Hi, we need a mini quadcopter toy drone for the autumn range. It's a first drone for kids of eight and up, flown in the living room or in the garden on a still day. It should look like a little camera drone, without the camera, and its lights must show which end is the front. Let go of the sticks and it should hold its height. It has to work with our 2.4 GHz handset out to 15 m. We want five minutes of lively flying; reckon with 7.8 W on average from a single 3.7 V lithium cell. It should charge within an hour from the micro-B USB leads that we already pack.

The box gives it 120 x 120 mm and 30 mm of height, ready to fly. Keep it under 30 g, with thrust of at least one and a half times its weight on a fresh charge. It'll hit walls all day, so flying level into a flat wall mustn't bring the blades into contact, and it should survive a 1.5 m fall on to a wooden floor. Parents should be able to swap a broken propeller with their fingers. One press must stop the rotors even if the software hangs, and they mustn't start while it charges. EN IEC 62115 applies, so the cell has to stay out of reach without a tool.

We'll build 200,000 a year. We mould and assemble plastic toys. Our toolroom only makes moulds that open and shut in a straight line, with no slides, and assembly is hand work at benches. The aircraft alone, without handset, lead and box, has to cost us less than 7 dollars.

The designer's answer:

**What the flying asks for**

1. **Energy.** 7.8 W for five minutes is 0.65 Wh, or 176 mAh at 3.7 V. I take a 180 mAh pouch cell, 7 x 17 x 25 mm and 5.3 g. At 25 C it gives 4.5 A.

2. **Mass and thrust.** I aim for 24 g. The motors take 6.8 g (4 x 1.69) and the cell 5.3 g, which leaves about 12 g for everything else. I estimate hover at 24,500 rpm and full throttle at 36,000 rpm. Thrust goes with speed squared: 24 x (36/24.5)² = 52 g, about twice the weight.

**Four rotors in a 120 mm square**

3. **Drive.** Each propeller sits directly on a brushed coreless motor, 6 x 15 mm. Brushless motors would last longer, but each needs a three-phase driver; a brushed one needs a single MOSFET. Gears would add wheels and bearings at four corners. The 7 dollar limit decides for direct brushed drive.

4. **Propeller size.** The discs are 39 mm across on a 50.5 mm square, so neighbours clear by 11.5 mm. Filling the 120 mm limit with the same gaps would allow 46 mm discs. At equal thrust torque grows with diameter, so full throttle would need 0.54 x 46/39 = 0.64 mN m against the motor's rated 0.5.

| Each rotor | Needs | Motor gives |
|---|---|---|
| Hover | 0.25 mN m | 0.5 rated |
| Full throttle | about 0.54 mN m, 0.8 A | 0.5 rated, 1.2 peak |

   Four motors at 0.8 A draw 3.2 A, inside the cell's 4.5 A. At their 1.7 A peaks they would draw 6.8 A, so the controller must read the current and ramp them to stay under 4.5 A. The motor's own bushes carry the rotor, whose thrust is only about 0.13 N. Rotors on one diagonal turn the same way and the other pair opposite, so speed alone steers the aircraft.

5. **Wall protection.** A full ring round each disc would put material where no wall can reach. With a 45 mm ring of the same section, each guard would weigh about 0.36 g instead of 0.18 g. I use an outer bow on two struts. It leads the blade tips by about 7 mm against a flat wall. It lies below the blades, so it doesn't keep fingers out. That need is missed: before release each guard must keep its bow's reach but close into a ring at blade height, which adds at least 4 x 0.18 = 0.7 g. The model doesn't have these rings yet; it still shows the open bows below the blades. Two things have to be worked out first. The blade tips turn about 10 mm above the seam and the bow lies 3.1 mm above it, so at blade height a wall would push on the pegs with about three times the lever. The ring's inner half also hangs free of the struts, and mustn't swing into the blades in a knock or a fall. A test at full throttle must also show that the blades don't injure a finger that reaches them from above or below.

**A body that opens in one line**

6. **Two shells.** A one-piece frame with separate motor tubes means threading leads through closed arms. Splitting body, arms and motor pods at one seam, 15 mm above the floor, leaves every channel open for wiring and lets both shells leave a mould without slides. Walls are 1 mm, in clear ABS so that the board's LEDs light the body. The arms are 5 mm wide at the waist.

7. **Locking the pods.** The nearest shell screw is 16 to 17 mm from a motor's axis, too far to hold the pod's halves together there. Four more screws would mean 800,000 more to drive each year. Instead, each shell carries half of a 3.76 mm spigot, and a lamp cap snaps over both. The cap also covers the pod's LED: white in front, red behind.

8. **Holding the motor.** The can stands on two ledges. A slotted 5.92 mm seat springs on its 6 mm body, three crush ribs centre its top, and a collar 0.2 mm above it stops it from rising.

9. **Holding the guards.** Each strut ends in a dovetail peg, 3.2 mm wide inside the pod's wall and 1.9 mm at the neck. Closing the shells traps it, with no glue or screw.

10. **Cell bay.** The cell sits on 1 mm of adhesive foam, with two ribs in front of the pouch and a bulkhead behind. PET film covers its top. There are 2 mm between film and board, shared by the parts under the board and any swelling. The belly clears the floor by 3.8 mm.

**Control, stopping and charging**

11. **One board.** It carries the controller, motion sensor, radio, charger and motor stages, and a barometer under foam for height hold. The aerial is a 31 mm wire, a quarter wave at 2.4 GHz, under the canopy.

12. **Stop.** Both the button and the USB supply pull the controller into reset through transistors of their own. Pull-down resistors then shut all four MOSFETs, so no software is involved. The button sits 0.1 mm below a ring, which keeps a flat thumb off it.

13. **Charging.** 0.26 A into 180 mAh takes 42 minutes before any taper, at 1.4 C. The socket has four soldered legs and hangs under a tongue of the board at the tail.

14. **Leads.** Motor leads turn in the foot, rise through a keel inside the pod and lie in two slotted ribs in each arm. The lamps' enamelled wires run in a gutter round the can. All are soldered; plugs would add cost and mass.

**How each piece is made**

- Lower shell: clear ABS, injection moulded. Blades of the cavity shut on the core to form the pods' cooling slots, which run out through the feet.
- Upper shell: clear ABS, moulded, gated on the back of the button's ring.
- Nose with dummy lens, and power button: clear ABS, moulded.
- Lamp caps: clarified PP. The snap bead is 5% of the bore's radius, so it strips off a plain core.
- Guards and propellers: blue PP, which bends in a knock. The guard's parting line climbs with its struts.
- Flight board: four-layer FR4, 0.8 mm.
- Cell pad, insulator and barometer foam: die cut.
- Bought: motors, cell, pod LEDs, switch, socket, barometer, and six screws of one size, 1.4 x 5.

The motor seats, spigots, caps and hub bores start with steel left on, and are trimmed after the first shots.

**Bench order**

1. Solder the board's parts, glue the foam on the barometer, then solder the leads of motors, lamps and aerial.
2. Stick the film on the cell, and the cell on its pad in the lower shell.
3. Screw the board down with two screws. Press in the motors, glue in the lamps, lay the leads, and solder the cell's leads on top of the board.
4. Lay the upper shell on its back and drop in the button, the nose and the guards, pegs into their sockets. Once the guards have rings, the shell must lie on a block that leaves the rings room. Each guard then slides in from outside, its ring under the pod and arm and its pegs above the seam, before the pegs are lowered into their sockets.
5. Turn the chassis over on to it, drive four screws and snap on four caps.
6. Press on the propellers. One raised pip marks the clockwise kind and its pods, two mark the other.

Propellers are meant to pull off by hand. Changing a guard or the cell means taking off the propellers and caps and removing four screws; for the cell, the board must also be unscrewed and the cell's leads unsoldered.

**Against the brief**

| Target | Verdict |
|---|---|
| 120 x 120 x 30 mm | Met: about 105 x 105 x 26 mm |
| Under 30 g | Met by estimate: 24 g, about 25 g with ringed guards; weigh the first samples |
| Thrust 1.5 times weight | To be tested; about 2.2 calculated on a fresh cell, 2.1 with ringed guards, less on a tired one |
| Five minutes at 7.8 W | Not shown; 0.666 Wh gives 5.1 minutes, with almost no reserve, and at 2.1 A (12 C) the cell yields less than its rated charge. A larger cell, with its bay, mass and charging current, must be worked out; time it with the heavier guards on |
| Single 3.7 V cell | Met |
| Charge within an hour | To be tested; 42 minutes plus taper |
| Micro-B lead | To be tested: the socket is micro-B, but its mouth lies about 0.7 mm inside the body's face, so check that our plugs seat fully |
| 2.4 GHz handset, 15 m | To be tested; we first need your handset's radio protocol |
| Height hold | To be tested |
| Camera-drone look | Met: dummy lens in the nose |
| Lights show the front | Met: white in front, red behind |
| Level into a flat wall | To be tested: unbent guards lead the blades by about 7 mm; how far they give in a fast hit is open. The bow lies about 7 mm below the tips, so a forward lean of about 45° uses up that lead; the ring at blade height must cure this |
| 1.5 m fall | To be tested; 0.0247 x 9.81 x 1.5 = 0.36 J with ringed guards |
| Propeller swap by fingers | To be tested; about 35 N estimated, a firm pull |
| Button stop, no start on charge | To be tested on the first boards |
| Cell behind a tool, EN IEC 62115 | Access met by four screws; keeping fingers off the blades missed, see point 5; the rest of the standard to be tested |
| 200,000 a year, no slides, bench work | Met: straight-pull moulds, hand assembly |
| Under 7 dollars | Not costed; parts, moulding and bench time must be priced before release. Served by brushed direct drive, slide-free moulds, snap caps, trapped guards and soldered leads |

Three more weak spots stay open. Full throttle takes 0.25 x (36/24.5)² = 0.54 mN m, above the motors' rated 0.5, so the controller must limit how long it lasts, to a time set by heat tests on sample motors. Brushes wear, so their life must be measured on samples. The close fits at the hubs and caps must be settled when the steel is trimmed.

design.py (build123d, millimetres) builds the pieces and their assembly, and ends with product, the parts list, where each made piece names the folder of its shop programs. Its other words: bodies: what moves as one, the first standing still; joins: how the copies of a body hold; joints: a tree, each at 0 in the pose drawn; holds_by: the pair that keeps a setting, or hand, or load; stops: copies that meet at the end of a range; cables: drawn only; order: each copy with the way it comes from, and how far; show: about six seconds of the product at work; yearly: how many are made in a year; spec: the ratings, loads, sizes and flows of such a product; drives: what moves each axis; balances: it walks, flies, swims or balances; tolerances: datums, sizes and fits that matter, by piece. Part 1 of 2:

FILE: design.py
"""Mini quadcopter toy: two clear shells, four coreless motors with pressed-on propellers, four guards, one flight board, one cell."""
import functools
import math

from build123d import *


# Layout. The nose points to -y. Heights are measured from the seam between the shells.
SEAM = 15  # above the floor
ROTOR_PITCH = 50.5
HULL_Y = -1  # the hull's middle lies ahead of the rotors' middle
WALL = 1
DRAFT = 1.5
UP, DOWN = 1, -1
# rotor: side in x, side in y, sense from above (1 is anticlockwise), angle of the blades
ROTORS = {"front left": (1, -1, -1, 46), "front right": (-1, -1, 1, 132), "rear right": (-1, 1, -1, 47), "rear left": (1, 1, 1, 133)}

# Hull and arm, along a diagonal from the hull's middle:
# distance, half width at the seam, height above it and fullness of the shoulder, depth below it and fullness of the bilge
HULL_ROWS = [
    (-3, 27.6, 6.6, 0.27, 9.4, 1.34),
    (0, 24.6, 6.7, 0.36, 9.5, 1.21),
    (3, 21.6, 6.6, 0.46, 9.4, 1.08),
    (6, 18.6, 6.3, 0.55, 9.2, 0.95),
    (9, 15.6, 5.9, 0.63, 8.9, 0.81),
    (12, 12.6, 5.3, 0.67, 8.4, 0.69),
    (15, 9.5, 4.5, 0.76, 7.7, 0.75),
    (18, 6.5, 3.7, 0.87, 6.7, 0.89),
    (21, 4.1, 2.9, 0.95, 5.5, 1),
    (24, 2.8, 2.2, 0.95, 4.5, 1),
    (27, 2.5, 1.9, 0.95, 4, 1),
    (30, 2.6, 2.2, 0.95, 4, 1),
    (32, 2.9, 3.1, 0.9, 4.3, 1),
    (34, 3.4, 5, 0.85, 5, 1),
]
ARM_ROOT = 21  # where the hull runs out into the arm
ARM_END = 1.7  # short of the motor's axis
COMBS_AT, COMB_SLOT_W, COMB_SLOT_DEEP = (0.3, 0.58), 1.3, 2.2  # two slotted ribs hold the leads in each arm, at these shares of its length

# Motor: the standard coreless can 6 x 15 with a shaft of 0.8
MOTOR_D, MOTOR_L, MOTOR_NOSE_D = 6, 15, 2.2
SHAFT_D, SHAFT_OUT = 0.8, 4.8
MOTOR_TOP, MOTOR_PLAY = 5.1, 0.2  # under the collar
MOTOR_BOTTOM = MOTOR_TOP - MOTOR_L

# Pods
POD_D, POD_DRAFT, POD_TOP = 8.4, 0.8, 6.2
POD_TOP_R, FOOT_R = 0.6, 1.4
BORE_D, BORE_DRAFT = 6.3, 1  # at the seam
SEAT_D, SEAT_L, SEAT_DRAFT = 5.92, 2.8, 0.6  # the staves between the foot's slots spring on the can
CRUSH_D, CRUSH_IN, CRUSH_FROM, CRUSH_RIBS = 0.8, 0.045, 2, 3  # ribs in the pod's head centre the can
COLLAR_HOLE_D = 4.2
GUTTER_D, GUTTER_DEEP = 6.7, 0.7  # the bore's mouth leads the can in, and the lamp's leads round it
LEDGE_W, LEDGE_GAP = 1.6, 4.6  # the can stands on two ledges
KEEL_AT, KEEL_D, KEEL_BOTTOM = 2.85, 4.2, -13.9  # the leads rise in a keel on the pod's inner side
SLOT_W, SLOT_TOP, SLOT_IN, SLOT_DRAFT = 1.3, -6.4, 2.8, 2.2  # the cooling slots run out through the foot

# Lamp stubs of the pods. Each shell carries half of a spigot; the lamp cap snaps over both halves and so locks the pod shut.
STUB_D, STUB_SHOULDER, STUB_END = 5.2, 4.6, 7.5
CAP_FACE_D, CAP_FACE_SUNK = 4, 0.15
CAP_BORE_D, CAP_FLOOR, CAP_GRIP = 3.7, 6.65, 0.06
CAP_BEAD, CAP_BEAD_L = 0.09, 0.6  # all round, and 5% of the bore, the most that strips off a core; the pod's loads go across the cap, not on the bead
STUB_SPIGOT_END = CAP_FLOOR - 0.1
GUSSET_D, GUSSET_AT, GUSSET_TOP, GUSSET_TAPER = 3.4, 3.7, 5.3, 16  # blends the stub into the pod's head
LAMP_L, LAMP_W, LAMP_H, LAMP_AT, LAMP_PLAY = 2, 1.25, 0.8, 5.7, 0.1  # 0805 chip LED, in a pocket in the spigot's end
LAMP_WAY_W, LAMP_WAY_DEEP = 1.3, 0.5

# Nose
BARREL_D, BARREL_FRONT, BARREL_BACK = 14.8, -19.8, -5
NOSE_D, NOSE_FACE_D, NOSE_BACK, NOSE_L, NOSE_SPIGOT = 12.4, 10.4, -17.6, 4.9, 2.3
LENS_RIM_D, LENS_D, LENS_SUNK, LENS_CROWN = 8.6, 7, 1.1, 0.4
NOSE_GROOVES, NOSE_GROOVE_W, NOSE_GROOVE_DEEP = 8, 0.6, 0.25
NOSE_FLANGE_D, NOSE_FLANGE_T, NOSE_FLATS, NOSE_PLAY, NOSE_INSIDE_R = 13.3, 1, 12.7, 0.08, 0.3  # its flange lies in a groove of the snout
NOSE_GATE_FLAT = 6.3  # a third flat, on top, leaves the gate's scar free in the groove
NOSE_STOP_D = 10.8  # the hole in the wall behind the flange

# Top panel and power button
PANEL_Y = -0.2
PANEL_ROWS = [(3, 12, 25, 3.6), (9.2, 9.4, 21.4, 2.6)]  # height, width, length, corner
PANEL_CROWN = [(-13, 8.7), (0, 8.1), (13, 5.4)]  # y, height
PANEL_EDGE_R = 0.6
PLINTH_OUT, PLINTH_DOWN = 0.5, 1.1  # the step round the panel
VENT_W, VENT_L, VENT_PITCH, VENT_SIDE, VENT_Y = 1.1, 1.9, 3.3, 2.3, 3.3
BUTTON_Y, BUTTON_D, BUTTON_TOP, BUTTON_PLAY = -7, 5.6, 8.9, 0.15
BEZEL_D, BEZEL_TOP = 7.6, 9  # the ring round the button keeps a flat thumb off it
BUTTON_SEAT, BUTTON_FLANGE_D, BUTTON_FLANGE_T, BUTTON_STEM_D = 7.2, 6.4, 0.9, 1.8
BUTTON_LIFT = 0.3  # free travel under the panel, so that no pile-up of tolerances holds the switch down

# Screws: thread-forming 1.4 x 5
SCREW_D, SCREW_L, SCREW_HEAD_D, SCREW_HEAD_H = 1.4, 5, 2.7, 1.16
PILOT_D, PILOT_DEEP, CLEAR_D, BOSS_D, BOSS_DRAFT = 1.15, 5.2, 1.7, 3, 0.6
BOSS_AT = 13.7  # from the hull's middle, in x and in y
STUD_D, STUD_TOP, STUD_DIMPLE_D, STUD_DIMPLE = 2.6, 3.7, 1.2, 0.3  # the rings on the canopy's corners
WELL_D, WELL_SEAT, SPIGOT_DEEP, SPIGOT_PLAY = 3.1, -4.6, 0.5, 0.1
SLEEVE_D, SLEEVE_TOP, SLEEVE_DRAFT = 4.5, -0.1, 5  # fences the leads off the canopy's boss

# Cell 701725 and its bay
CELL_T, CELL_W, CELL_L, CELL_Y = 7, 17, 25, -3.3
CELL_GUARD_L, CELL_GUARD_T = 3.5, 4  # its taped protection board, flush with the upper face
POUCH_Y = CELL_Y + CELL_GUARD_L / 2
BAY_W, BAY_L, BAY_BOTTOM, BAY_EDGE_R, BAY_DRAFT = 20, 28.4, -11.2, 2.8, 3
RAMP_FROM, RAMP_ANGLE = -12, 35  # the belly rises toward the nose
FLOOR_VENT_W, FLOOR_VENT_L, FLOOR_VENT_PITCH, FLOOR_VENTS, FLOOR_VENT_ROWS = 1.2, 3, 3, 5, 14
PAD_W, PAD_L, PAD_T = 14, 10, 1
BULKHEAD_W, BULKHEAD_Y, BULKHEAD_TOP = 10, 10.05, -1.9  # between the cell and the charge socket
CELL_STOP_FROM, CELL_STOP_W, CELL_STOP_TOP, CELL_PLAY = 7.1, 2.7, -3, 0.3  # two ribs before the pouch hold it in a crash
FILM_W, FILM_L, FILM_T = 17, 21, 0.2
DIE_CUT_R = 1
CELL_BOTTOM = BAY_BOTTOM + WALL + PAD_T

# Flight board, about the hull's middle with its underside on the seam
BOARD_W, BOARD_L, BOARD_T, BOARD_CORNER = 28, 25, 0.8, 2.5
TONGUE_W, TONGUE_END = 9.4, 15.8
BOARD_SCREWS = [(11.4, -1), (-11.4, -1)]
POST_PILOT_DEEP = 6.4  # cored down to the wall
REST_AT, REST_T, REST_FROM = 4.1, 0.9, 9.3
MOTOR_PADS = [(12.5, 8.3), (10.7, 8.9)]  # plus, minus; mirrored into each corner
LAMP_PADS = [(9.2, 11.1), (7.5, 11.1)]  # cathode, anode; likewise
CELL_PADS, CELL_PAD_W, CELL_PAD_L = [(-4.8, -10.9), (4.8, -10.9)], 2.2, 2.2  # plus, minus; on the top face, so that no tail points at the pouch
AERIAL_PAD = (-12.8, 2.7)
THIN_LEAD_HOLE = 0.6
SWITCH_W, SWITCH_L, SWITCH_H, PLUNGER_D, PLUNGER_OUT, SWITCH_TRAVEL = 3, 2.5, 1.2, 1.5, 0.4, 0.25  # B3U-1000P, which switches within 0.35
BUTTON_FOOT = BOARD_T + SWITCH_H + PLUNGER_OUT
SOCKET_W, SOCKET_L, SOCKET_H, SOCKET_BACK, SOCKET_SHEET = 7.5, 5, 2.45, 11.7, 0.3  # USB 2.0 micro-B receptacle
SOCKET_LEGS = [(2.5, 0.15, 0.85, 0.85), (3.5, 2.85, 0.6, 1.3)]  # aside, from its back, and the width and length of the hole
SOCKET_FLARE, SOCKET_FLARE_L = 0.25, 0.6  # the lips of its mouth, which lie past the board's edge
SOCKET_PLAY = 0.2  # round the lips
BAROMETER_AT, BAROMETER_W, BAROMETER_L, BAROMETER_H = (-8, -3.5), 2.5, 2, 0.95
FOAM_W, FOAM_T = 4, 2

# Propeller, heights from the hub's underside
HUB_BOTTOM, HUB_D, HUB_H, HUB_CONE_H, HUB_EDGE_R = 6.2, 3.2, 4.9, 2, 0.6
HUB_CROWN_D, HUB_CROWN_H = 1.8, 0.2
HUB_BORE_D, HUB_BORE_DEEP = 0.75, MOTOR_TOP + SHAFT_OUT - HUB_BOTTOM  # a press fit on the shaft
HUB_GUIDE_D, HUB_GUIDE_DEEP = 0.85, 1.7  # the bore's mouth only guides, so that fingers can pull the propeller off
BLADE_PLAN = [(0.9, 1.25), (3, 2.55), (5, 3.35), (7.5, 3.65), (12, 3.05), (17, 2.3), (18.9, 1.6), (19.5, 0)]  # radius, half chord
BLADE_ROWS = [(0.7, 3, 24, 3.3, 1), (7.5, 4.3, 18.5, 3.25, 0.85), (14, 3.5, 13, 3.5, 0.8), (20.5, 2.6, 8, 3.8, 0.75)]  # radius, half width of the aerofoil, angle, height, thickness
BLADE_CAMBER, BLADE_EDGE = 0.4, 0.35
PIPS = {-1: 1, 1: 2}
PIP_D, PIP_H, PIP_PITCH, BLADE_PIPS_AT, BLADE_PIP_TOP, POD_PIPS_AT = 0.9, 0.2, 1.4, 4.2, 4.4, 2.8

# Guard, from the motor's axis outward
BOW_ROWS = [(0, 25.75, 1.9, 1.6), (5.6, 25.3, 1.75, 1.65), (11.2, 23.9, 1.45, 1.85), (16.8, 21.4, 1, 2.1)]  # across, out, width, height
BOW_Z, BOW_TIP_CUT = 3.1, 35
STRUT_ANGLE, STRUT_END = 62, (23.5, 12.25)  # where it leaves the pod, and where it meets the bow
STRUT_ROWS = [(0, 1.35, 2.4), (1, 1.9, 1.3)]  # share of its length, width, height
# Each strut ends in a dovetail peg, which lies in the seam with its wide end behind the pod's wall, and bears on the motor in a crash.
PEG_ROWS = [(2.2, 1.6), (3.2, 1.6), (3.8, 0.95), (4.7, 0.95)]  # from the motor's axis, half width
PEG_H, PEG_DRAFT, PEG_LEAD_IN, PEG_PLAY = 2.5, 2, 0.2, 0.05
PEG_RIDGE_W, PEG_RIDGE_H, PEG_HEADROOM = 0.6, 0.14, 0.1  # the canopy crushes a ridge on the peg, which takes up the play

MOTOR_WIRE, LAMP_WIRE, CELL_WIRE, AERIAL_WIRE = 0.6, 0.2, 1, 0.6  # over the insulation of AWG 32, 34, 26 and 32

FOOTED = (Align.CENTER, Align.CENTER, Align.MIN)
HUNG = (Align.CENTER, Align.CENTER, Align.MAX)


def lean(degrees):
    return math.tan(math.radians(degrees))


def pod_place(sx, sy, z=0):
    """A pod's frame: on the motor's axis, with x pointing outward along the diagonal."""
    return Location((sx * ROTOR_PITCH / 2, sy * ROTOR_PITCH / 2, z), (0, 0, math.degrees(math.atan2(sy, sx))))


CORNERS = [rotor[:2] for rotor in ROTORS.values()]
PODS = [pod_place(sx, sy) for sx, sy in CORNERS]
BOSSES = [(sx * BOSS_AT, HULL_Y + sy * BOSS_AT) for sx, sy in CORNERS]
POSTS = [(x, HULL_Y + y) for x, y in BOARD_SCREWS]
STRUT_ROOT = Vector(POD_D / 2, 0).rotate(Axis.Z, STRUT_ANGLE)
PEGS = [Rot(0, 0, sy * STRUT_ANGLE) for sy in (1, -1)]  # in a pod's frame


def post(d, z0, z1, draft):
    """A round post or pin, d across at z0, that narrows toward z1."""
    with BuildPart() as part:
        with BuildSketch(Plane.XZ):
            Polygon((0, z0), (d / 2, z0), (d / 2 - abs(z1 - z0) * lean(draft), z1), (0, z1), align=None)
        revolve(axis=Axis.Z)
    return part.part


# ---------------------------------------------------------------- forms of the shells
# Each form is one half, UP or DOWN from the seam. With an inset of one wall it is the room inside.

def hull_row(s):
    """The hull's sizes at any distance, on smooth curves through its rows."""
    last = len(HULL_ROWS) - 1
    k = min(max(sum(row[0] <= s for row in HULL_ROWS) - 1, 0), last - 1)
    before, a, b, after = (HULL_ROWS[min(max(i, 0), last)] for i in range(k - 1, k + 3))
    step = b[0] - a[0]
    t = (s - a[0]) / step
    return [a[i] + (b[i] - a[i]) * t * t * (3 - 2 * t)
            + step * t * (1 - t) * ((1 - t) * (b[i] - before[i]) / (b[0] - before[0]) - t * (after[i] - a[i]) / (after[0] - a[0]))
            for i in range(1, 6)]


def hull_section(s, side, inset, at, aside=0):
    """The arch across the diagonal at row s, set at a distance and to one side."""
    column = 1 if side == UP else 3
    here, back, ahead = hull_row(s), hull_row(s - 0.5), hull_row(s + 0.5)
    steep = [math.hypot(1, q - p) for p, q in zip(back, ahead)]
    half, high, full = here[0] - inset * steep[0], here[column] - inset * steep[column], here[column + 1]
    shoulder = half - full * high * lean(DRAFT) * steep[0]
    poles = [(half, 0), (shoulder, full), (0, (8 - 4 * full) / 3), (-shoulder, full), (-half, 0)]
    poles = [Vector(at, aside + y, side * high * z) for y, z in poles]
    return Wire([Edge.make_bezier(*poles), Edge.make_line(poles[-1], poles[0])])


def arm_axis(sy, share):
    """The middle of the left arm, front or rear, at a share of its length: along the hull's diagonal, and to its left."""
    to_pod = Vector(ROTOR_PITCH / 2, sy * ROTOR_PITCH / 2 - HULL_Y).rotate(Axis.Z, -45 * sy)
    return ARM_ROOT + share * (to_pod.X - ARM_END - ARM_ROOT), to_pod.Y * share * share * (3 - 2 * share)


def arm_form(side, inset, sy, sections=10):
    """From the hull's corner to the left pod, front or rear."""
    steps = [k / sections for k in range(sections + 1)]
    arm = Solid.make_loft([hull_section(ARM_ROOT + t * (HULL_ROWS[-1][0] - ARM_ROOT), side, inset, *arm_axis(sy, t)) for t in steps])
    return arm.rotate(Axis.Z, 45 * sy)


def hull_form(side, inset, sections=12):
    """Four like quarters, each running out into its arm."""
    stations = [HULL_ROWS[0][0] + k * (ARM_ROOT - HULL_ROWS[0][0]) / sections for k in range(sections + 1)]
    with BuildPart() as hull:
        add(Solid.make_loft([hull_section(s, side, inset, s) for s in stations]).rotate(Axis.Z, 45))
        split(bisect_by=Plane.YZ)
        split(bisect_by=Plane.ZX)
        mirror(about=Plane.XZ)
        add([arm_form(side, inset, sy) for sy in (1, -1)])
        mirror(about=Plane.YZ)
    return hull.part.moved(Location((0, HULL_Y, 0)))


def pod_form(side, inset):
    """The pod: a head above the seam; a foot, with the keel for the leads, below."""
    bore = inset == WALL
    end = POD_TOP - inset * (POD_TOP - MOTOR_TOP - MOTOR_PLAY) / WALL if side == UP else inset - SEAM
    edge = (POD_TOP_R if side == UP else FOOT_R) - inset
    with BuildPart() as pod:
        if bore and side == DOWN:
            seat_top = MOTOR_BOTTOM + SEAT_L
            with BuildSketch(Plane.XZ):
                Polygon((0, 0), (0, end), (SEAT_D / 2 + (end - MOTOR_BOTTOM) * lean(SEAT_DRAFT), end), (SEAT_D / 2 + SEAT_L * lean(SEAT_DRAFT), seat_top),
                        (BORE_D / 2 + seat_top * lean(BORE_DRAFT), seat_top + 0.3), (BORE_D / 2 - lean(BORE_DRAFT), -GUTTER_DEEP - 0.3),
                        (GUTTER_D / 2 - GUTTER_DEEP * lean(BORE_DRAFT), -GUTTER_DEEP), (GUTTER_D / 2, 0), align=None)
            revolve(axis=Axis.Z)
        else:
            add(post(BORE_D if bore else POD_D - 2 * inset, 0, end, BORE_DRAFT if bore else POD_DRAFT))
        if edge > 0.2:
            fillet(pod.edges().group_by(Axis.Z)[-1 if side == UP else 0], edge)
        if side == DOWN:
            with Locations((-KEEL_AT, 0)):
                add(post(KEEL_D - 2 * inset, -1, KEEL_BOTTOM + inset, POD_DRAFT))
    return pod.part


def half_round(side, outline):
    """An outline (along x, radius) turned half round the x axis."""
    with BuildPart() as half:
        with BuildSketch():
            Polygon((outline[0][0], 0), *outline, (outline[-1][0], 0), align=None)
        revolve(axis=Axis.X, revolution_arc=180)
        if side == DOWN:
            mirror(about=Plane.XY, mode=Mode.REPLACE)
    return half.part


def bead_outline(r):
    """The step at a lamp cap's mouth, on a seat of that radius: (from the shoulder, radius)."""
    return [(CAP_BEAD_L - 0.15, r - CAP_BEAD), (CAP_BEAD_L, r)]


def stub_form(side):
    """The stub's root, and half of the spigot, with a neck for the cap's bead and a lead-in."""
    r = (CAP_BORE_D + CAP_GRIP) / 2
    return half_round(side, [(2, STUB_D / 2), (STUB_SHOULDER, STUB_D / 2), (STUB_SHOULDER, r - CAP_BEAD), *[(STUB_SHOULDER + x, y) for x, y in bead_outline(r)],
                             (STUB_SPIGOT_END - 0.3, r), (STUB_SPIGOT_END, r - 0.2)])


def barrel_form(side, inset):
    """The round snout that holds the nose; its room is open in front, where it narrows to the nose's seat."""
    r, back, front = BARREL_D / 2 - inset, -BARREL_BACK + inset + (0 if side == UP else 4), -BARREL_FRONT
    if inset == WALL:
        seat, step = NOSE_D / 2 + NOSE_PLAY + 0.03, NOSE_FLANGE_T / 2 - NOSE_BACK
        outline = [(back, r), (step, r), (step, seat), (front + 1, seat)]
    else:
        outline = [(back, r), (front + 1, r)] if inset else [(back, r), (front - 0.3, r), (front, r - 0.3)]
    return half_round(side, outline).rotate(Axis.Z, -90)


def panel_form(inset, down, edge=0):
    """The raised panel on the canopy, drawn in by an inset and its top lowered; the top falls toward the tail."""
    with BuildPart() as panel:
        for z, w, l, r in PANEL_ROWS:
            with BuildSketch(Plane((0, PANEL_Y, z - inset * (z < 5)))):
                RectangleRounded(w - 2 * inset, l - 2 * inset, r - inset)
        loft()
        with BuildSketch(Plane.YZ):
            with BuildLine():
                crown = ThreePointArc([(y, z - down) for y, z in PANEL_CROWN])
                Polyline(crown @ 1, ((crown @ 1).X, 12), ((crown @ 0).X, 12), crown @ 0)
            make_face()
        extrude(amount=BAY_W, both=True, mode=Mode.SUBTRACT)
        if edge:
            fillet(panel.faces().sort_by(Axis.Z)[-1].edges(), edge)
    return panel.part


def bay_form(inset):
    """The cell's bay in the belly."""
    with BuildPart() as bay:
        with BuildSketch(Plane((0, CELL_Y, BAY_BOTTOM + inset))):
            Rectangle(BAY_W - 2 * inset, BAY_L - 2 * inset)
        extrude(amount=-BAY_BOTTOM - inset - 1, taper=-BAY_DRAFT)
        split(bisect_by=Plane(Location((0, RAMP_FROM, BAY_BOTTOM), (-RAMP_ANGLE, 0, 0))).offset(inset))
        fillet(bay.edges() - bay.edges().group_by(Axis.Z)[-1], BAY_EDGE_R - inset)
    return bay.part


@functools.cache
def shell_form(side, inset):
    """Hull, arms, pods, stubs and snout, with the panel above or the bay and the screw wells below."""
    with BuildPart() as form:
        add(hull_form(side, inset))
        with Locations(*PODS):
            add(pod_form(side, inset))
            if not inset:
                add(stub_form(side))
        if side == DOWN:
            add(bay_form(inset))
        elif inset:
            add(panel_form(inset, inset))
        else:
            add([panel_form(0, 0, PANEL_EDGE_R), panel_form(-PLINTH_OUT, PLINTH_DOWN)])
        add(barrel_form(side, inset))
        if side == DOWN:
            with Locations(*BOSSES):
                add(post(WELL_D + 2 * inset + 0.2, BAY_BOTTOM + 2, WELL_SEAT + inset * (1 + SPIGOT_DEEP / WALL), 1), mode=Mode.SUBTRACT)
    return form.part


def dovetail(side, play, high):
    """Half of a guard's peg, or with play its socket, from the seam up or down; x points away from the motor."""
    with BuildPart() as half:
        with BuildSketch():
            Polygon(*[(x, -y) for x, y in PEG_ROWS], *PEG_ROWS[::-1], align=None)
            if play:
                offset(amount=play, kind=Kind.INTERSECTION)
        extrude(amount=side * high, taper=PEG_DRAFT)
    return half.part


def seam_notches(side, more=0):
    """What is sunk into a shell's rim: sockets for the guards' pegs, the lamps and the nose's flange, and the opening for the charge socket."""
    with BuildPart() as notches:
        with Locations(*[pod * peg for pod in PODS for peg in PEGS]):
            add(dovetail(side, PEG_PLAY + more, PEG_H / 2 + PEG_HEADROOM * (side == UP) + more))
        with BuildSketch():  # the lamps' pockets
            with Locations(*[pod * Pos(LAMP_AT + LAMP_H / 2 + 0.05, 0) for pod in PODS]):
                Rectangle(LAMP_H + 0.3 + 2 * more, LAMP_L + 2 * (LAMP_PLAY + more))
        extrude(amount=side * (LAMP_W / 2 + LAMP_PLAY * (side == UP) + more), taper=2 * DRAFT)
        if side == DOWN:
            with BuildSketch():  # the way for their leads flares into the gutter
                way = [(BORE_D / 2 - 0.5, LAMP_WAY_W + 0.3 + more), (GUTTER_D / 2 + 0.6, LAMP_WAY_W / 2 + more), (LAMP_AT + 0.2, LAMP_WAY_W / 2 + more)]
                with Locations(*PODS):
                    Polygon(*[(x, -y) for x, y in way], *way[::-1], align=None)
            extrude(amount=-LAMP_WAY_DEEP - more, taper=2 * DRAFT)
        add(nose_groove(side, NOSE_PLAY + more))
        margin = SOCKET_FLARE + SOCKET_PLAY + more
        reach = margin + (SOCKET_H if side == DOWN else 0)
        with BuildSketch(Plane((0, HULL_Y + TONGUE_END, side * reach))):
            Rectangle(SOCKET_W + 2 * margin, 5)
        extrude(amount=-side * (reach + 0.5), taper=-2 * DRAFT)
    return notches.part


def nose_groove(side, play):
    """Half of the groove for the nose's flange, whose two flats keep it from turning."""
    r = NOSE_FLANGE_D / 2 + play
    with BuildPart() as groove:
        with BuildSketch():
            with Locations((0, NOSE_BACK - NOSE_FLANGE_T / 2)):
                Rectangle(NOSE_FLATS + 2 * play, NOSE_FLANGE_T + play + 2 * r * lean(BORE_DRAFT))
        extrude(amount=side * (r + 0.1), taper=BORE_DRAFT)
        Cylinder(r, 3 * BAY_L, rotation=(90, 0, 0), mode=Mode.INTERSECT)
    return groove.part


def nose_stop(side):
    """The wall across the snout on which the nose's flange bears."""
    with BuildPart() as stop:
        with BuildSketch():
            with Locations((0, NOSE_BACK + NOSE_PLAY + WALL / 2)):
                Rectangle(BARREL_D - 0.4, WALL)
        extrude(amount=side * BARREL_D / 2, taper=-BOSS_DRAFT)
        Cylinder(NOSE_STOP_D / 2, 3 * BAY_L, rotation=(90, 0, 0), mode=Mode.SUBTRACT)
        add(shell_form(side, WALL / 2), mode=Mode.INTERSECT)
    return stop.part


def pod_slots():
    """Four cooling slots in each foot."""
    with BuildPart() as slots:
        with BuildSketch(Plane.XY.offset(SLOT_TOP)):
            with Locations(*PODS):
                with PolarLocations(SLOT_IN + 0.9, 4, 45):
                    Rectangle(1.8, SLOT_W)
        extrude(amount=-SEAM - SLOT_TOP - 0.5, taper=-SLOT_DRAFT)
    return slots.part


# ---------------------------------------------------------------- made pieces

@functools.cache
def make_upper_shell():
    with BuildPart() as boss:
        add(post(BOSS_D, WELL_SEAT + WALL, 2.3, -BOSS_DRAFT))
        add(post(BOSS_D + 0.12, 2.3, STUD_TOP - STUD_DIMPLE - 0.2, 22))  # runs out in the roof
        chamfer(boss.edges().group_by(Axis.Z)[0], 0.3)
    with BuildPart() as gusset:
        with Locations((GUSSET_AT, 0)):
            add(post(GUSSET_D, 0.5, GUSSET_TOP, GUSSET_TAPER))
        split(bisect_by=Plane.YZ.offset(STUB_SHOULDER), keep=Keep.BOTTOM)
    with BuildPart() as shell:
        add(shell_form(UP, 0))
        with Locations(*BOSSES):  # rings over the screw bosses
            add(post(STUD_D, 1.5, STUD_TOP, 3))
            add(post(STUD_DIMPLE_D, STUD_TOP + 0.1, STUD_TOP - STUD_DIMPLE, 20), mode=Mode.SUBTRACT)
        with Locations(*PODS):
            add(gusset.part)
        for pod, (_, _, sense, _) in zip(PODS, ROTORS.values()):  # which propeller goes where
            with Locations(pod * Pos(-POD_PIPS_AT, 0)):
                with GridLocations(0, PIP_PITCH, 1, PIPS[sense]):
                    add(post(PIP_D, POD_TOP - 0.1, POD_TOP + PIP_H, 20))
        with Locations((0, BUTTON_Y)):  # bezel of the button
            add(post(BEZEL_D + 0.4, BEZEL_TOP - 0.8, BEZEL_TOP, 14))
        add(shell_form(UP, WALL), mode=Mode.SUBTRACT)
        add(nose_stop(UP))
        with Locations(*BOSSES):  # screw bosses, which spigot into the lower shell
            add(boss.part)
            add(post(PILOT_D, WELL_SEAT + WALL, WELL_SEAT + WALL + PILOT_DEEP, BOSS_DRAFT), mode=Mode.SUBTRACT)
        with Locations((0, BUTTON_Y)):  # seat and guide of the button
            add(post(BUTTON_FLANGE_D + 0.8, BUTTON_SEAT + 0.9, BUTTON_SEAT, 3))
            add(post(BUTTON_D + 2 * BUTTON_PLAY, BUTTON_SEAT - 1, BUTTON_TOP + 1, 0), mode=Mode.SUBTRACT)
        with Locations(*PODS):  # the shafts turn in the collars
            add(post(COLLAR_HOLE_D, MOTOR_TOP - 1, POD_TOP + 1, 0), mode=Mode.SUBTRACT)
            with PolarLocations(MOTOR_D / 2 - CRUSH_IN + CRUSH_D / 2, CRUSH_RIBS):
                add(post(CRUSH_D, MOTOR_TOP + 2 * MOTOR_PLAY, CRUSH_FROM, SEAT_DRAFT))
        with BuildSketch(Plane.XY.offset(BUTTON_TOP)):  # vents
            with Locations((0, VENT_Y)):
                with GridLocations(2 * VENT_SIDE, VENT_PITCH, 2, 4):
                    SlotOverall(VENT_L, VENT_W, rotation=90)
            with Locations((0, VENT_Y), (0, VENT_Y + VENT_PITCH)):
                SlotOverall(VENT_L, VENT_W, rotation=90)
        extrude(amount=-5, mode=Mode.SUBTRACT)
        add(seam_notches(UP), mode=Mode.SUBTRACT)
    return shell.part


def ledges():
    """The can stands on these, with room for its leads underneath."""
    with BuildPart() as pair:
        with BuildSketch(Plane.XY.offset(MOTOR_BOTTOM)):
            with PolarLocations(LEDGE_GAP / 2 + 0.5, 2, 90):
                Rectangle(1, LEDGE_W)
        extrude(amount=WALL / 2 - SEAM - MOTOR_BOTTOM + 0.3, taper=-1)
    return pair.part


def combs():
    """Slotted ribs across the four arms."""
    with BuildPart() as comb:
        with BuildSketch(Plane.XY.offset(SLEEVE_TOP)):
            Rectangle(REST_T, 2 * HULL_ROWS[-1][1])
        extrude(amount=-HULL_ROWS[-1][4], taper=-BOSS_DRAFT)
        with BuildSketch(Plane.YZ):
            with Locations((0, -COMB_SLOT_DEEP)):
                Trapezoid(COMB_SLOT_W + 0.2, COMB_SLOT_DEEP, 88, align=(Align.CENTER, Align.MAX), rotation=180)
        extrude(amount=REST_T, both=True, mode=Mode.SUBTRACT)
    with BuildPart() as ribs:
        with Locations(*[Pos(0, HULL_Y) * Rot(0, 0, 45 * sy) * Pos(*arm_axis(sy, share)) for sy in (1, -1) for share in COMBS_AT]):
            add(comb.part)
        mirror(about=Plane.YZ)
    return ribs.part


@functools.cache
def make_lower_shell():
    with BuildPart() as inside:
        with Locations(*POSTS):  # the board's screw posts
            add(post(BOSS_D, 0, -8, -1))
        with BuildSketch():  # rests under the board
            with Locations(*[(sx * (REST_FROM + 4), HULL_Y + sy * REST_AT) for sx in (1, -1) for sy in (1, -1)]):
                Rectangle(8, REST_T)
        extrude(amount=-8, taper=-BOSS_DRAFT)
        with BuildSketch(Plane((0, BULKHEAD_Y, BULKHEAD_TOP))):  # keeps the cell off the socket's pins
            Rectangle(BULKHEAD_W, REST_T)
        extrude(amount=BAY_BOTTOM - BULKHEAD_TOP, taper=-BOSS_DRAFT)
        with BuildSketch(Plane((0, POUCH_Y - (CELL_L - CELL_GUARD_L + REST_T) / 2 - CELL_PLAY, CELL_STOP_TOP))):  # stops before the pouch
            with GridLocations(2 * CELL_STOP_FROM + CELL_STOP_W, 0, 2, 1):
                Rectangle(CELL_STOP_W, REST_T)
        extrude(amount=BAY_BOTTOM - CELL_STOP_TOP, taper=-BOSS_DRAFT)
        with Locations(*BOSSES):  # sleeves for the canopy's bosses
            add(post(SLEEVE_D, SLEEVE_TOP, WELL_SEAT + WALL, -SLEEVE_DRAFT))
        add(combs())
        add(shell_form(DOWN, WALL / 2), mode=Mode.INTERSECT)
    with BuildPart() as shell:
        add(shell_form(DOWN, 0))
        add(shell_form(DOWN, WALL), mode=Mode.SUBTRACT)
        add([inside.part, nose_stop(DOWN)])
        with Locations(*POSTS):
            add(post(PILOT_D, 0, -POST_PILOT_DEEP, BOSS_DRAFT), mode=Mode.SUBTRACT)
        with Locations(*BOSSES):  # sockets for the upper bosses, and the screws' holes
            add(post(BOSS_D + 2 * SPIGOT_PLAY, WELL_SEAT + WALL, 0, -1), mode=Mode.SUBTRACT)
            add(post(CLEAR_D, WELL_SEAT - 1, WELL_SEAT + 2, 0), mode=Mode.SUBTRACT)
        with Locations(*PODS):
            add(ledges())
        with BuildSketch(Plane((0, POUCH_Y, BAY_BOTTOM))):  # vents in the floor
            with GridLocations(FLOOR_VENT_PITCH, FLOOR_VENT_ROWS, FLOOR_VENTS, 2):
                SlotOverall(FLOOR_VENT_L, FLOOR_VENT_W, rotation=90)
        extrude(amount=2 * WALL, both=True, mode=Mode.SUBTRACT)
        add(pod_slots(), mode=Mode.SUBTRACT)
        add(seam_notches(DOWN), mode=Mode.SUBTRACT)
    return shell.part


def make_nose():
    """The dummy lens; z points forward from its back."""
    r, face, floor = NOSE_D / 2, NOSE_FACE_D / 2, NOSE_L - LENS_SUNK
    with BuildPart() as nose:
        with BuildSketch(Plane.XZ) as section:
            with BuildLine():
                lens = TangentArc((0, floor + LENS_CROWN), (LENS_D / 2, floor), tangent=(1, 0))
                Polyline(lens @ 0, (0, floor - 0.7), (LENS_D / 2 + 0.3, floor - 0.9), (face - 0.55, floor), (r - WALL - 0.05, NOSE_SPIGOT - 0.1),
                         (r - WALL, 0), (r + 0.03, 0), (r, NOSE_SPIGOT), (face, NOSE_L), (LENS_RIM_D / 2, NOSE_L), lens @ 1)
            make_face()
            fillet([v for v in section.vertices() if LENS_D / 2 - 0.1 < v.X < r - 0.9 and 0 < v.Y < NOSE_L], NOSE_INSIDE_R)
        revolve(axis=Axis.Z)
        with BuildPart(mode=Mode.PRIVATE) as groove:
            with BuildSketch(Plane.XZ):
                Polygon((r - NOSE_GROOVE_DEEP, NOSE_SPIGOT + 0.1), (r + 1, NOSE_SPIGOT + 0.1), (r + 1, NOSE_L + 0.1), (face - NOSE_GROOVE_DEEP, NOSE_L + 0.1), align=None)
            extrude(amount=NOSE_GROOVE_W / 2, both=True)
        with PolarLocations(0, NOSE_GROOVES):
            add(groove.part, mode=Mode.SUBTRACT)
        with BuildSketch():  # the flange
            Circle(NOSE_FLANGE_D / 2)
            with Locations((0, NOSE_GATE_FLAT)):
                Rectangle(NOSE_FLATS, NOSE_FLANGE_D, align=(Align.CENTER, Align.MAX), mode=Mode.INTERSECT)
            Circle(r - WALL / 2, mode=Mode.SUBTRACT)
        extrude(amount=NOSE_FLANGE_T)
    return nose.part


def make_lamp_cap():
    """The stub's outer part; z points outward from its mouth, in which a bead snaps into the spigot's neck."""
    r, bore, floor, face = STUB_D / 2, CAP_BORE_D / 2, CAP_FLOOR - STUB_SHOULDER, STUB_END - STUB_SHOULDER
    with BuildPart() as cap:
        with BuildSketch(Plane.XZ):
            Polygon((0, floor), (bore, floor), *[(y, x) for x, y in bead_outline(bore)[::-1]], (bore - CAP_BEAD, 0.2), (bore + 0.1, 0), (r, 0),
                    (r - face * lean(1), face - 0.2), (r - 0.25, face), (CAP_FACE_D / 2 + CAP_FACE_SUNK, face), (CAP_FACE_D / 2, face - CAP_FACE_SUNK),
                    (0, face - CAP_FACE_SUNK), align=None)
        revolve(axis=Axis.Z)
    return cap.part


def make_power_button():
    """A cap with a flange under the panel; its stem ends at z = 0, on the switch."""
    r, seat, top, stem = BUTTON_D / 2, BUTTON_SEAT - BUTTON_LIFT - BUTTON_FOOT, BUTTON_TOP - BUTTON_FOOT, BUTTON_STEM_D / 2
    under = seat - BUTTON_FLANGE_T
    with BuildPart() as button:
        with BuildSketch(Plane.XZ):
            Polygon((0, 0), (stem - 0.05, 0), (stem + 0.03, top - 1.1), (r - 0.95, top - 1.1), (r - 0.9, under), (BUTTON_FLANGE_D / 2, under),
                    (BUTTON_FLANGE_D / 2, seat), (r, seat), (r - 0.03, top - 0.3), (r - 0.3, top), (r - 0.8, top), (r - 1.1, top - 0.15), (0, top - 0.15), align=None)
        revolve(axis=Axis.Z)
    return button.part


def blade_line(row, face):
    """A line across the blade: its back (face 1), its middle (0) or its underside (-1). The leading edge is at +y."""
    r, half, angle, z, thick = row
    rise, edge = half * lean(angle), face * BLADE_EDGE / 2
    return Edge.make_bezier((r, -half, z - rise + edge), (r, 0, z + 2 * BLADE_CAMBER + face * thick - edge), (r, half, z + rise + edge))


def propeller_form(pips):
    """Two blades on a hub, pitched to turn anticlockwise as seen from above."""
    sections = []
    for row in BLADE_ROWS:
        back, under = blade_line(row, 1), blade_line(row, -1)
        sections.append(Wire([back, Edge.make_line(back @ 1, under @ 1), under, Edge.make_line(under @ 0, back @ 0)]))
    with BuildPart() as blade:
        add(Solid.make_loft(sections))
        with BuildSketch():
            with BuildLine():
                outline = Spline(*BLADE_PLAN, *[(r, -half) for r, half in BLADE_PLAN[-2::-1]])
                Line(outline @ 1, outline @ 0)
            make_face()
        extrude(amount=2 * HUB_H, dir=(0, 0, 1), mode=Mode.INTERSECT)
        with Locations((BLADE_PIPS_AT, 0)):
            with GridLocations(PIP_PITCH, 0, pips, 1):
                add(post(PIP_D + 0.2, BLADE_PIP_TOP - 0.7, BLADE_PIP_TOP, 12))
    with BuildPart() as propeller:
        add(post(HUB_D, HUB_CONE_H, HUB_H - HUB_CROWN_H, 0))
        fillet(propeller.edges().group_by(Axis.Z)[-1], HUB_EDGE_R)
        add(post(HUB_CROWN_D, HUB_H - HUB_CROWN_H, HUB_H, 20))
        add(post(HUB_D, HUB_CONE_H, 0, 1))
        with PolarLocations(0, 2):
            add(blade.part)
        add(post(HUB_BORE_D, 0, HUB_BORE_DEEP, 0), mode=Mode.SUBTRACT)
        with BuildSketch(Plane.XZ):  # lead-in and guide
            Polygon((0, 0), (HUB_GUIDE_D / 2 + 0.3, 0), (HUB_GUIDE_D / 2, 0.3), (HUB_GUIDE_D / 2, HUB_GUIDE_DEEP - 0.2), (HUB_BORE_D / 2, HUB_GUIDE_DEEP), (0, HUB_GUIDE_DEEP), align=None)
        revolve(axis=Axis.Z, mode=Mode.SUBTRACT)
    return propeller.part


def make_propeller_b():
    """Turns anticlockwise, seen from above."""
    return propeller_form(PIPS[1])


def make_propeller_a():
    """Turns clockwise, seen from above."""
    with BuildPart() as propeller:
        add(propeller_form(PIPS[-1]))
        mirror(about=Plane.XZ, mode=Mode.REPLACE)
    return propeller.part


def make_guard():
    """A bow on two rising struts, in a pod's frame."""
    way = Vector(*STRUT_END, BOW_Z) - STRUT_ROOT
    with BuildPart() as peg:
        add([dovetail(side, 0, PEG_H / 2) for side in (UP, DOWN)])
        chamfer(peg.edges().group_by(Axis.Z)[0] + peg.edges().group_by(Axis.Z)[-1], PEG_LEAD_IN)
        with BuildSketch(Plane.YZ.offset(MOTOR_D / 2 - 0.1)):
            Polygon((-PEG_RIDGE_W / 2, PEG_H / 2), (PEG_RIDGE_W / 2, PEG_H / 2), (0, PEG_H / 2 + PEG_RIDGE_H), align=None)
        extrude(amount=(POD_D - MOTOR_D) / 2 + 0.1)
        Cylinder(MOTOR_D / 2 + PEG_PLAY, 2 * PEG_H, mode=Mode.SUBTRACT)  # bears on the motor
        Cylinder(GUTTER_D / 2, PEG_H, align=HUNG, mode=Mode.SUBTRACT)  # roofs the gutter
    with BuildPart() as strut:
        for share, w, h in STRUT_ROWS:
            with BuildSketch(Plane(STRUT_ROOT + share * way, x_dir=(-way.Y, way.X, 0), z_dir=way)):
                Circle(0.5)
                scale(by=(w, h, 1))
        loft()
        Cylinder(POD_D / 2 + 0.1, 2 * PEG_H, mode=Mode.SUBTRACT)
        with Locations(PEGS[0]):
            add(peg.part)
    with BuildPart() as guard:
        for across, out, w, h in [(-row[0], *row[1:]) for row in BOW_ROWS[:0:-1]] + BOW_ROWS:
            with BuildSketch(Plane((out, across, BOW_Z), x_dir=(0, 0, 1), z_dir=(0, 1, 0))):
                Ellipse(h / 2, w / 2)
        loft()
        tip, reach = BOW_ROWS[-1][0] + 0.1, BOW_ROWS[0][1]
        with BuildSketch(Plane.YZ):  # the tips are cut back underneath
            Polygon((tip, BOW_Z), (tip - BOW_Z * lean(BOW_TIP_CUT), 0), (tip, 0), align=None)
            mirror(about=Plane.YZ)
        extrude(amount=reach, dir=(1, 0, 0), mode=Mode.SUBTRACT)
        add([strut.part, strut.part.mirror(Plane.XZ)])
    return guard.part


BOARD_OUTLINE = [(BOARD_W / 2 - BOARD_CORNER, -BOARD_L / 2), (BOARD_W / 2, BOARD_CORNER - BOARD_L / 2), (BOARD_W / 2, BOARD_L / 2 - BOARD_CORNER),
                 (BOARD_W / 2 - BOARD_CORNER, BOARD_L / 2), (TONGUE_W / 2 + 1.5, BOARD_L / 2), (TONGUE_W / 2, TONGUE_END)]
BOARD_OUTLINE += [(-x, y) for x, y in BOARD_OUTLINE[::-1]]


def make_flight_board():
    with BuildPart() as board:
        with BuildSketch():
            Polygon(*BOARD_OUTLINE, align=None)
            with Locations(*BOARD_SCREWS):
                Circle(CLEAR_D / 2, mode=Mode.SUBTRACT)
            with Locations(*[(sx * x, sy * y) for sx, sy in CORNERS for x, y in MOTOR_PADS + LAMP_PADS], AERIAL_PAD):
                Circle(THIN_LEAD_HOLE / 2, mode=Mode.SUBTRACT)
            for x, y, w, l in SOCKET_LEGS:
                with Locations((x, SOCKET_BACK + y), (-x, SOCKET_BACK + y)):
                    SlotOverall(l, w, rotation=90, mode=Mode.SUBTRACT) if l > w else Circle(w / 2, mode=Mode.SUBTRACT)
        extrude(amount=BOARD_T)
    return board.part


def die_cut(w, l, t):
    with BuildPart() as sheet:
        with BuildSketch():
            RectangleRounded(w, l, DIE_CUT_R)
        extrude(amount=t)
    return sheet.part


def make_cell_pad():
    return die_cut(PAD_W, PAD_L, PAD_T)


def make_insulator():
    return die_cut(FILM_W, FILM_L, FILM_T)


def make_barometer_foam():
    return die_cut(FOAM_W, FOAM_W, FOAM_T)


# ---------------------------------------------------------------- bought pieces

def make_motor_can():
    with BuildPart() as can:
        Cylinder(MOTOR_D / 2, MOTOR_L, align=HUNG)
        fillet(can.edges().group_by(Axis.Z)[-1], 0.4)  # drawn can, rolled over the brush cap at the rear
        Cylinder(MOTOR_NOSE_D / 2, 0.5, align=FOOTED)  # the front bush
        with Locations((0, 0, -MOTOR_L)):
            Cylinder(MOTOR_D / 2 - 0.5, 0.8, mode=Mode.SUBTRACT)
        with PolarLocations(MOTOR_D * 0.3, 3, 90):
            Hole(0.35, 0.6)
        with Locations((0, 0, 0.5)):
            Hole(SHAFT_D / 2 + 0.03, MOTOR_L - 1.5)
    return can.part


def make_motor_shaft():
    with BuildPart() as shaft:
        with Locations((0, 0, SHAFT_OUT)):
            Cylinder(SHAFT_D / 2, SHAFT_OUT + MOTOR_L - 3, align=HUNG)
        chamfer(shaft.edges().group_by(Axis.Z)[-1], 0.1)
    return shaft.part


def make_cell():
    with BuildPart() as cell:
        with Locations((0, CELL_GUARD_L / 2)):
            Box(CELL_W, CELL_L - CELL_GUARD_L, CELL_T, align=FOOTED)
        fillet(cell.edges().filter_by(Axis.Y), 1.8)
        fillet(cell.faces().sort_by(Axis.Y)[-1].edges(), 0.8)
    return cell.part


def make_cell_protection():
    with BuildPart() as taped:
        with Locations((0, (CELL_GUARD_L - CELL_L) / 2, CELL_T)):
            Box(CELL_W - 3.6, CELL_GUARD_L, CELL_GUARD_T, align=HUNG)
        fillet(taped.faces().sort_by(Axis.Y)[0].edges(), 0.6)
    return taped.part


def make_lamp():
    """Shines along z."""
    with BuildPart() as lamp:
        Box(LAMP_W, LAMP_L, 0.3, align=FOOTED)
        Box(LAMP_W, 0.7 * LAMP_L, LAMP_H, align=FOOTED)
    return lamp.part


def make_switch_body():
    with BuildPart() as body:
        Box(SWITCH_W, SWITCH_L, SWITCH_H, align=FOOTED)
        with Locations((0, 0, SWITCH_H)):
            Hole(PLUNGER_D / 2 + 0.05, 0.5 + SWITCH_TRAVEL)
    return body.part


def make_switch_plunger():
    with BuildPart() as plunger:
        with Locations((0, 0, SWITCH_H + PLUNGER_OUT)):
            Cylinder(PLUNGER_D / 2, PLUNGER_OUT + 0.5, align=HUNG)
    return plunger.part


def make_charge_socket():
    """Hangs under the board on four soldered legs, its mouth toward +y."""
    half, bevel = SOCKET_W / 2, 1
    with BuildPart() as socket:
        with BuildSketch(Plane.XZ) as outline:
            Polygon((-half, -SOCKET_H), (half, -SOCKET_H), (half, -bevel), (half - bevel, 0), (bevel - half, 0), (-half, -bevel), align=None)
        extrude(amount=-SOCKET_L)
        for inset, mode in ((0, Mode.ADD), (SOCKET_SHEET, Mode.SUBTRACT)):  # the lips
            for back, out in ((SOCKET_FLARE_L, 0), (0, SOCKET_FLARE)):
                with BuildSketch(Plane.XZ.offset(back - SOCKET_L)):
                    add(outline.sketch_local)
                    if out != inset:
                        offset(amount=out - inset, kind=Kind.INTERSECTION)
            loft(mode=mode)
        with BuildSketch(Plane.XZ.offset(-SOCKET_L)):
            add(outline.sketch_local)
            offset(amount=-SOCKET_SHEET, kind=Kind.INTERSECTION)
            with Locations((0, -SOCKET_H + 0.9)):  # the tongue
                Rectangle(5, 0.6, mode=Mode.SUBTRACT)
        extrude(amount=3.5, mode=Mode.SUBTRACT)
        with Locations(*[(sx * x, y, BOARD_T - 0.1) for sx in (1, -1) for x, y, _, _ in SOCKET_LEGS]):
            Box(SOCKET_SHEET, 0.45, BOARD_T + bevel - 0.1, align=HUNG)
    return socket.part


def make_barometer():
    with BuildPart() as sensor:
        Box(BAROMETER_W, BAROMETER_L, BAROMETER_H, align=FOOTED)
        with Locations((0.7, 0, BAROMETER_H)):
            Hole(0.15, 0.3)  # the port
    return sensor.part


def make_screw():
    with BuildPart() as screw:
        Cylinder(SCREW_HEAD_D / 2, SCREW_HEAD_H, align=FOOTED)
        fillet(screw.edges().group_by(Axis.Z)[-1], 0.5)
        add(post(SCREW_D, 0, 0.8 * SCREW_D - SCREW_L, 0))
        add(post(SCREW_D, 0.8 * SCREW_D - SCREW_L, -SCREW_L, 26))
        with Locations((0, 0, SCREW_HEAD_H)):  # cross recess
            Box(1.5, 0.35, 1.2, mode=Mode.SUBTRACT)
            Box(0.35, 1.5, 1.2, mode=Mode.SUBTRACT)
    return screw.part


# ---------------------------------------------------------------- wiring

def on_diagonal(sx, sy, origin, point, way):
    """A cable's point and direction, given along a diagonal, across it (toward the side of the aircraft) and up from the seam."""
    turned = lambda u, v, z: Vector(sx * (u + v) / math.sqrt(2), sy * (u - v) / math.sqrt(2), z)
    return ["frame", list(Vector(*origin, SEAM) + turned(*point)), list(turned(*way).normalized())]


def lead(sx, sy, in_pod, in_hull, pad):
    """From a pod along its arm, and up into a hole of the board."""
    pod, hull = (sx * ROTOR_PITCH / 2, sy * ROTOR_PITCH / 2), (0, HULL_Y)
    return ([on_diagonal(sx, sy, pod, *step) for step in in_pod] + [on_diagonal(sx, sy, hull, *step) for step in in_hull]
            + [["frame", [sx * pad[0], HULL_Y + sy * pad[1], SEAM], [0, 0, 1]]])


RISING, FALLING, INWARD = (0, 0, 1), (0, 0, -1), (-1, 0, 0)


def in_combs(sy, v, *heights):
    """A lead's way through the slots of an arm's two ribs, from the pod inward."""
    places = [arm_axis(sy, share) for share in COMBS_AT[::-1]]
    return [((along, v - sy * aside, z), (-1, 0.08 * sy, 0)) for (along, aside), z in zip(places, heights)]


def motor_lead(sx, sy, pole):
    """Out of the can's cap, round in the foot, up the keel, along the arm and past the boss's sleeve."""
    v, keel = 0.31 * pole, -MOTOR_D / 2 - 0.38
    in_pod = [((0.6, 3 * v, MOTOR_BOTTOM + 0.4), FALLING), ((0.6, 3 * v, -10.7), FALLING), ((-1.4, 2 * v, -12.75), (-1, -0.6 * v, 0)),
              ((keel, v, -10.7), RISING), ((keel, v, -3.7), RISING), ((keel - 2, v + 0.15 * sy, -1.7), (-1, 0.08 * sy, 0))]
    if pole > 0:
        past_sleeve = [((21.2, 2.1, -0.55), (-1, 0.7, 0)), ((19.2, 3, -0.65), (-1, 0.15, -0.25)), ((16.6, 3.1, -1.8), INWARD)]
    else:
        past_sleeve = [((21.2, 2, -1.2), (-1, 0.8, 0)), ((19.2, 2.7, -1.35), (-1, -0.05, -0.25)), ((15.8, 1.7, -2), (-1, -0.25, 0))]
    return lead(sx, sy, in_pod, in_combs(sy, v, -1.7, -1.45 + 0.2 * pole) + past_sleeve, MOTOR_PADS[pole < 0])


def lamp_lead(sx, sy, pole):
    """From the lamp into the gutter, half round the motor, one lead on each side, and along the arm over the motor's leads."""
    gutter, z = (MOTOR_D + GUTTER_D) / 4, -LAMP_WAY_DEEP / 2 - 0.05
    round_can = [Vector(1, 0).rotate(Axis.Z, pole * angle) for angle in (24, 65, 105, 145)]
    in_pod = [((LAMP_AT, 0.45 * pole, z), INWARD), ((gutter + 0.7, 0.45 * pole, z), INWARD),
              *[((gutter * way.X, gutter * way.Y, z), (-pole * way.Y, pole * way.X, 0)) for way in round_can], ((-gutter - 1.7, 0.4 * pole, z - 0.2), INWARD)]
    past_sleeve = [((21.2, -1.9, -0.75 + 0.15 * pole), (-1, -0.75, 0)), ((19.2, -2.6, -0.8 + 0.15 * pole), INWARD), ((15 + 0.6 * pole, -1.95 + 0.55 * pole, -1.2), INWARD)]
    return lead(sx, sy, in_pod, in_combs(sy, 0.2 * pole, -0.65, -0.65) + past_sleeve, LAMP_PADS[pole < 0])

def cell_lead(pad):
    """Up from the taped end of the cell, and in an arch over the board's edge on to its pad."""
    foot, end = Vector(0.15 * pad[0], CELL_Y - CELL_L / 2 + 0.8), Vector(pad[0], HULL_Y + pad[1])
    way, r, top = (end - foot).normalized(), 3.2 * CELL_WIRE, BOARD_T + 1.1
    points = [(foot, CELL_BOTTOM + CELL_T, RISING), (foot, top - r, RISING), (foot + r * way, top, way), (end, BOARD_T + CELL_WIRE / 2, way - Vector(0, 0, 0.75))]
    return [["frame", [at.X, at.Y, SEAM + z], list(Vector(heading).normalized())] for at, z, heading in points]


def aerial():
    """A quarter wave, 31 mm, under the canopy."""
    x, y = AERIAL_PAD[0], HULL_Y + AERIAL_PAD[1]
    return [["frame", [x, y, SEAM + BOARD_T], [0, 0, 1]], ["frame", [x + 2, y, SEAM + 2.9], [1, 0, 0.15]], ["frame", [0, y, SEAM + 3.8], [1, 0, 0]],
            ["frame", [5, y, SEAM + 3.6], [1, 0, -0.05]], ["frame", [9.5, y - 4.5, SEAM + 3.2], [0, -1, 0]], ["frame", [9.5, y - 9.5, SEAM + 3], [0, -1, 0]]]


def rotor_place(name):
    sx, sy, _, angle = ROTORS[name]
    return Location((sx * ROTOR_PITCH / 2, sy * ROTOR_PITCH / 2, SEAM + HUB_BOTTOM), (0, 0, angle))


if __name__ == "__main__":
    upper_shell, lower_shell, nose, power_button = make_upper_shell(), make_lower_shell(), make_nose(), make_power_button()
    propeller_a, propeller_b, guard, lamp_cap = make_propeller_a(), make_propeller_b(), make_guard(), make_lamp_cap()
    flight_board, barometer_foam = make_flight_board(), make_barometer_foam()
    cell_pad, insulator = make_cell_pad(), make_insulator()
    motor_can, motor_shaft, cell, cell_protection = make_motor_can(), make_motor_shaft(), make_cell(), make_cell_protection()
    lamp, switch_body, switch_plunger = make_lamp(), make_switch_body(), make_switch_plunger()
    charge_socket, barometer, screw = make_charge_socket(), make_barometer(), make_screw()
    board_top = SEAM + BOARD_T
    assembly = Compound(children=[
        Location((0, 0, SEAM)) * lower_shell,  # Lower shell-1
        Location((0, 0, SEAM)) * upper_shell,  # Upper shell-1
        Location((0, NOSE_BACK, SEAM), (90, 0, 0)) * nose,  # Nose-1
        Location((0, BUTTON_Y, SEAM + BUTTON_FOOT)) * power_button,  # Power button-1
        *[pod_place(*corner, SEAM) * guard for corner in CORNERS],  # Guard
        *[pod_place(*corner, SEAM) * Location((STUB_SHOULDER, 0, 0), (0, 90, 0)) * lamp_cap for corner in CORNERS],  # Lamp cap
        *[pod_place(*corner, SEAM + MOTOR_TOP) * motor_can for corner in CORNERS],  # Motor can
        *[pod_place(*corner, SEAM + MOTOR_TOP) * motor_shaft for corner in CORNERS],  # Motor shaft
        *[rotor_place(name) * propeller_a for name in ("front left", "rear right")],  # Propeller A
        *[rotor_place(name) * propeller_b for name in ("front right", "rear left")],  # Propeller B
        *[pod_place(*corner, SEAM) * Location((LAMP_AT, 0, 0), (0, 90, 0)) * lamp for corner in CORNERS[:2]],  # Front lamp
        *[pod_place(*corner, SEAM) * Location((LAMP_AT, 0, 0), (0, 90, 0)) * lamp for corner in CORNERS[2:]],  # Rear lamp
        Location((0, POUCH_Y, SEAM + BAY_BOTTOM + WALL)) * cell_pad,  # Cell pad-1
        Location((0, CELL_Y, SEAM + CELL_BOTTOM)) * cell,  # Cell-1
        Location((0, CELL_Y, SEAM + CELL_BOTTOM)) * cell_protection,  # Cell protection-1
        Location((0, POUCH_Y, SEAM + CELL_BOTTOM + CELL_T)) * insulator,  # Insulator-1
        Location((0, HULL_Y, SEAM)) * flight_board,  # Flight board-1
        Location((0, BUTTON_Y, board_top)) * switch_body,  # Power switch-1
        Location((0, BUTTON_Y, board_top)) * switch_plunger,  # Switch plunger-1
        Location((0, HULL_Y + SOCKET_BACK, SEAM)) * charge_socket,  # Charge socket-1
        Location((BAROMETER_AT[0], HULL_Y + BAROMETER_AT[1], board_top)) * barometer,  # Barometer-1
        Location((BAROMETER_AT[0], HULL_Y + BAROMETER_AT[1], board_top + BAROMETER_H)) * barometer_foam,  # Barometer foam-1
        *[Location((x, y, board_top)) * screw for x, y in POSTS],  # Board screw
        *[Location((x, y, SEAM + WELL_SEAT), (180, 0, 0)) * screw for x, y in BOSSES],  # Shell screw
    ])

MOTOR = "coreless motor 6 x 15, shaft 0.8, 3.7 V, 50000 rpm"  # two are brushed for each sense; one name for both
CELL = "lithium polymer pouch cell 701725, 3.7 V, 180 mAh, 25 C, with protection board and thermistor"
SWITCH = "tactile switch B3U-1000P, 3 x 2.5 x 1.6, surface mount, 1.5 N"
BLUE = "#3a36c8 plastic"
PROPELLERS = dict(zip(ROTORS, ("Propeller A-1", "Propeller B-1", "Propeller A-2", "Propeller B-2")))
LAMPS = ["Front lamp-1", "Front lamp-2", "Rear lamp-1", "Rear lamp-2"]
NUMBERED = list(enumerate(ROTORS, 1))
LEAD_COLOURS = {-1: ("red", "blue"), 1: ("white", "black")}  # plus and minus, by the sense of the motor
ABOVE, BELOW = [0, 0, 1], [0, 0, -1]
SPIGOTS = [{"at": list((pod * Pos(LAMP_AT, 0)).position), "d": CAP_BORE_D + CAP_GRIP, "size": [-0.04, 0.04]} for pod in PODS]


def spin(turns):
    return {f"{name} rotor": 360 * turns * sense for name, (_, _, sense, _) in ROTORS.items()}


product = {
    "name": "Mini quadcopter toy drone",
    "yearly": 200000,
    "pieces": {
        # The clear pieces are MABS, the clear grade of ABS
        "Lower shell": {"folder": "lower_shell", "material": "ABS", "finish": "frosted clear"},
        "Upper shell": {"folder": "upper_shell", "material": "ABS", "finish": "frosted clear"},
        "Nose": {"folder": "nose", "material": "ABS", "finish": "clear"},
        "Power button": {"folder": "power_button", "material": "ABS", "finish": "clear"},
        "Lamp cap": {"folder": "lamp_cap", "material": "PP", "finish": "frosted clear"},
        "Guard": {"folder": "guard", "material": "PP", "finish": BLUE},
        "Propeller A": {"folder": "propeller_a", "material": "PP", "finish": BLUE},
        "Propeller B": {"folder": "propeller_b", "material": "PP", "finish": BLUE},
        "Flight board": {"folder": "flight_board", "material": "FR4", "finish": "red"},
        "Cell pad": {"folder": "cell_pad", "material": "foam", "finish": "light grey foam"},
        "Insulator": {"folder": "insulator", "material": "PET", "finish": "white plastic"},
        "Barometer foam": {"folder": "barometer_foam", "material": "foam", "finish": "dark grey foam"},
        "Motor can": {"bought": MOTOR, "material": "steel, nickel plated", "finish": "nickel", "grams": 1.6},
        "Motor shaft": {"bought": MOTOR, "material": "stainless steel", "finish": "steel", "grams": 0.09},
        "Cell": {"bought": CELL, "material": "foil pouch, lithium polymer", "finish": "silver foil", "grams": 4.9},
        "Cell protection": {"bought": CELL, "material": "circuit board under polyimide tape", "finish": "yellow tape", "grams": 0.4},
        "Front lamp": {"bought": "white chip LED 0805, 3 V 10 mA, wired with enamelled leads", "material": "epoxy", "finish": "white plastic", "grams": 0.004},
        "Rear lamp": {"bought": "red chip LED 0805, 2 V 10 mA, wired with enamelled leads", "material": "epoxy", "finish": "white plastic", "grams": 0.004},
        "Power switch": {"bought": SWITCH, "material": "stainless steel and LCP", "finish": "steel", "grams": 0.02},
        "Switch plunger": {"bought": SWITCH, "material": "LCP", "finish": "black plastic", "grams": 0.002},
        "Charge socket": {"bought": "USB micro-B socket 105017-0001, four through-hole legs, 1.8 A, 10000 cycles", "material": "stainless steel and LCP", "finish": "steel", "grams": 0.2},
        "Barometer": {"bought": "pressure sensor BMP280, LGA 2 x 2.5, 1.7 to 3.6 V", "material": "steel lid on laminate", "finish": "steel", "grams": 0.01},
        "Board screw": {"bought": "TAPPING 1.4x5"},
        "Shell screw": {"bought": "TAPPING 1.4x5"},
    },
    "bodies": {
        "frame": ["Lower shell-1"],
        **{f"{name} rotor": [f"Motor shaft-{k}", PROPELLERS[name]] for k, name in NUMBERED},
        "button": ["Power button-1"],
        "plunger": ["Switch plunger-1"],
    },
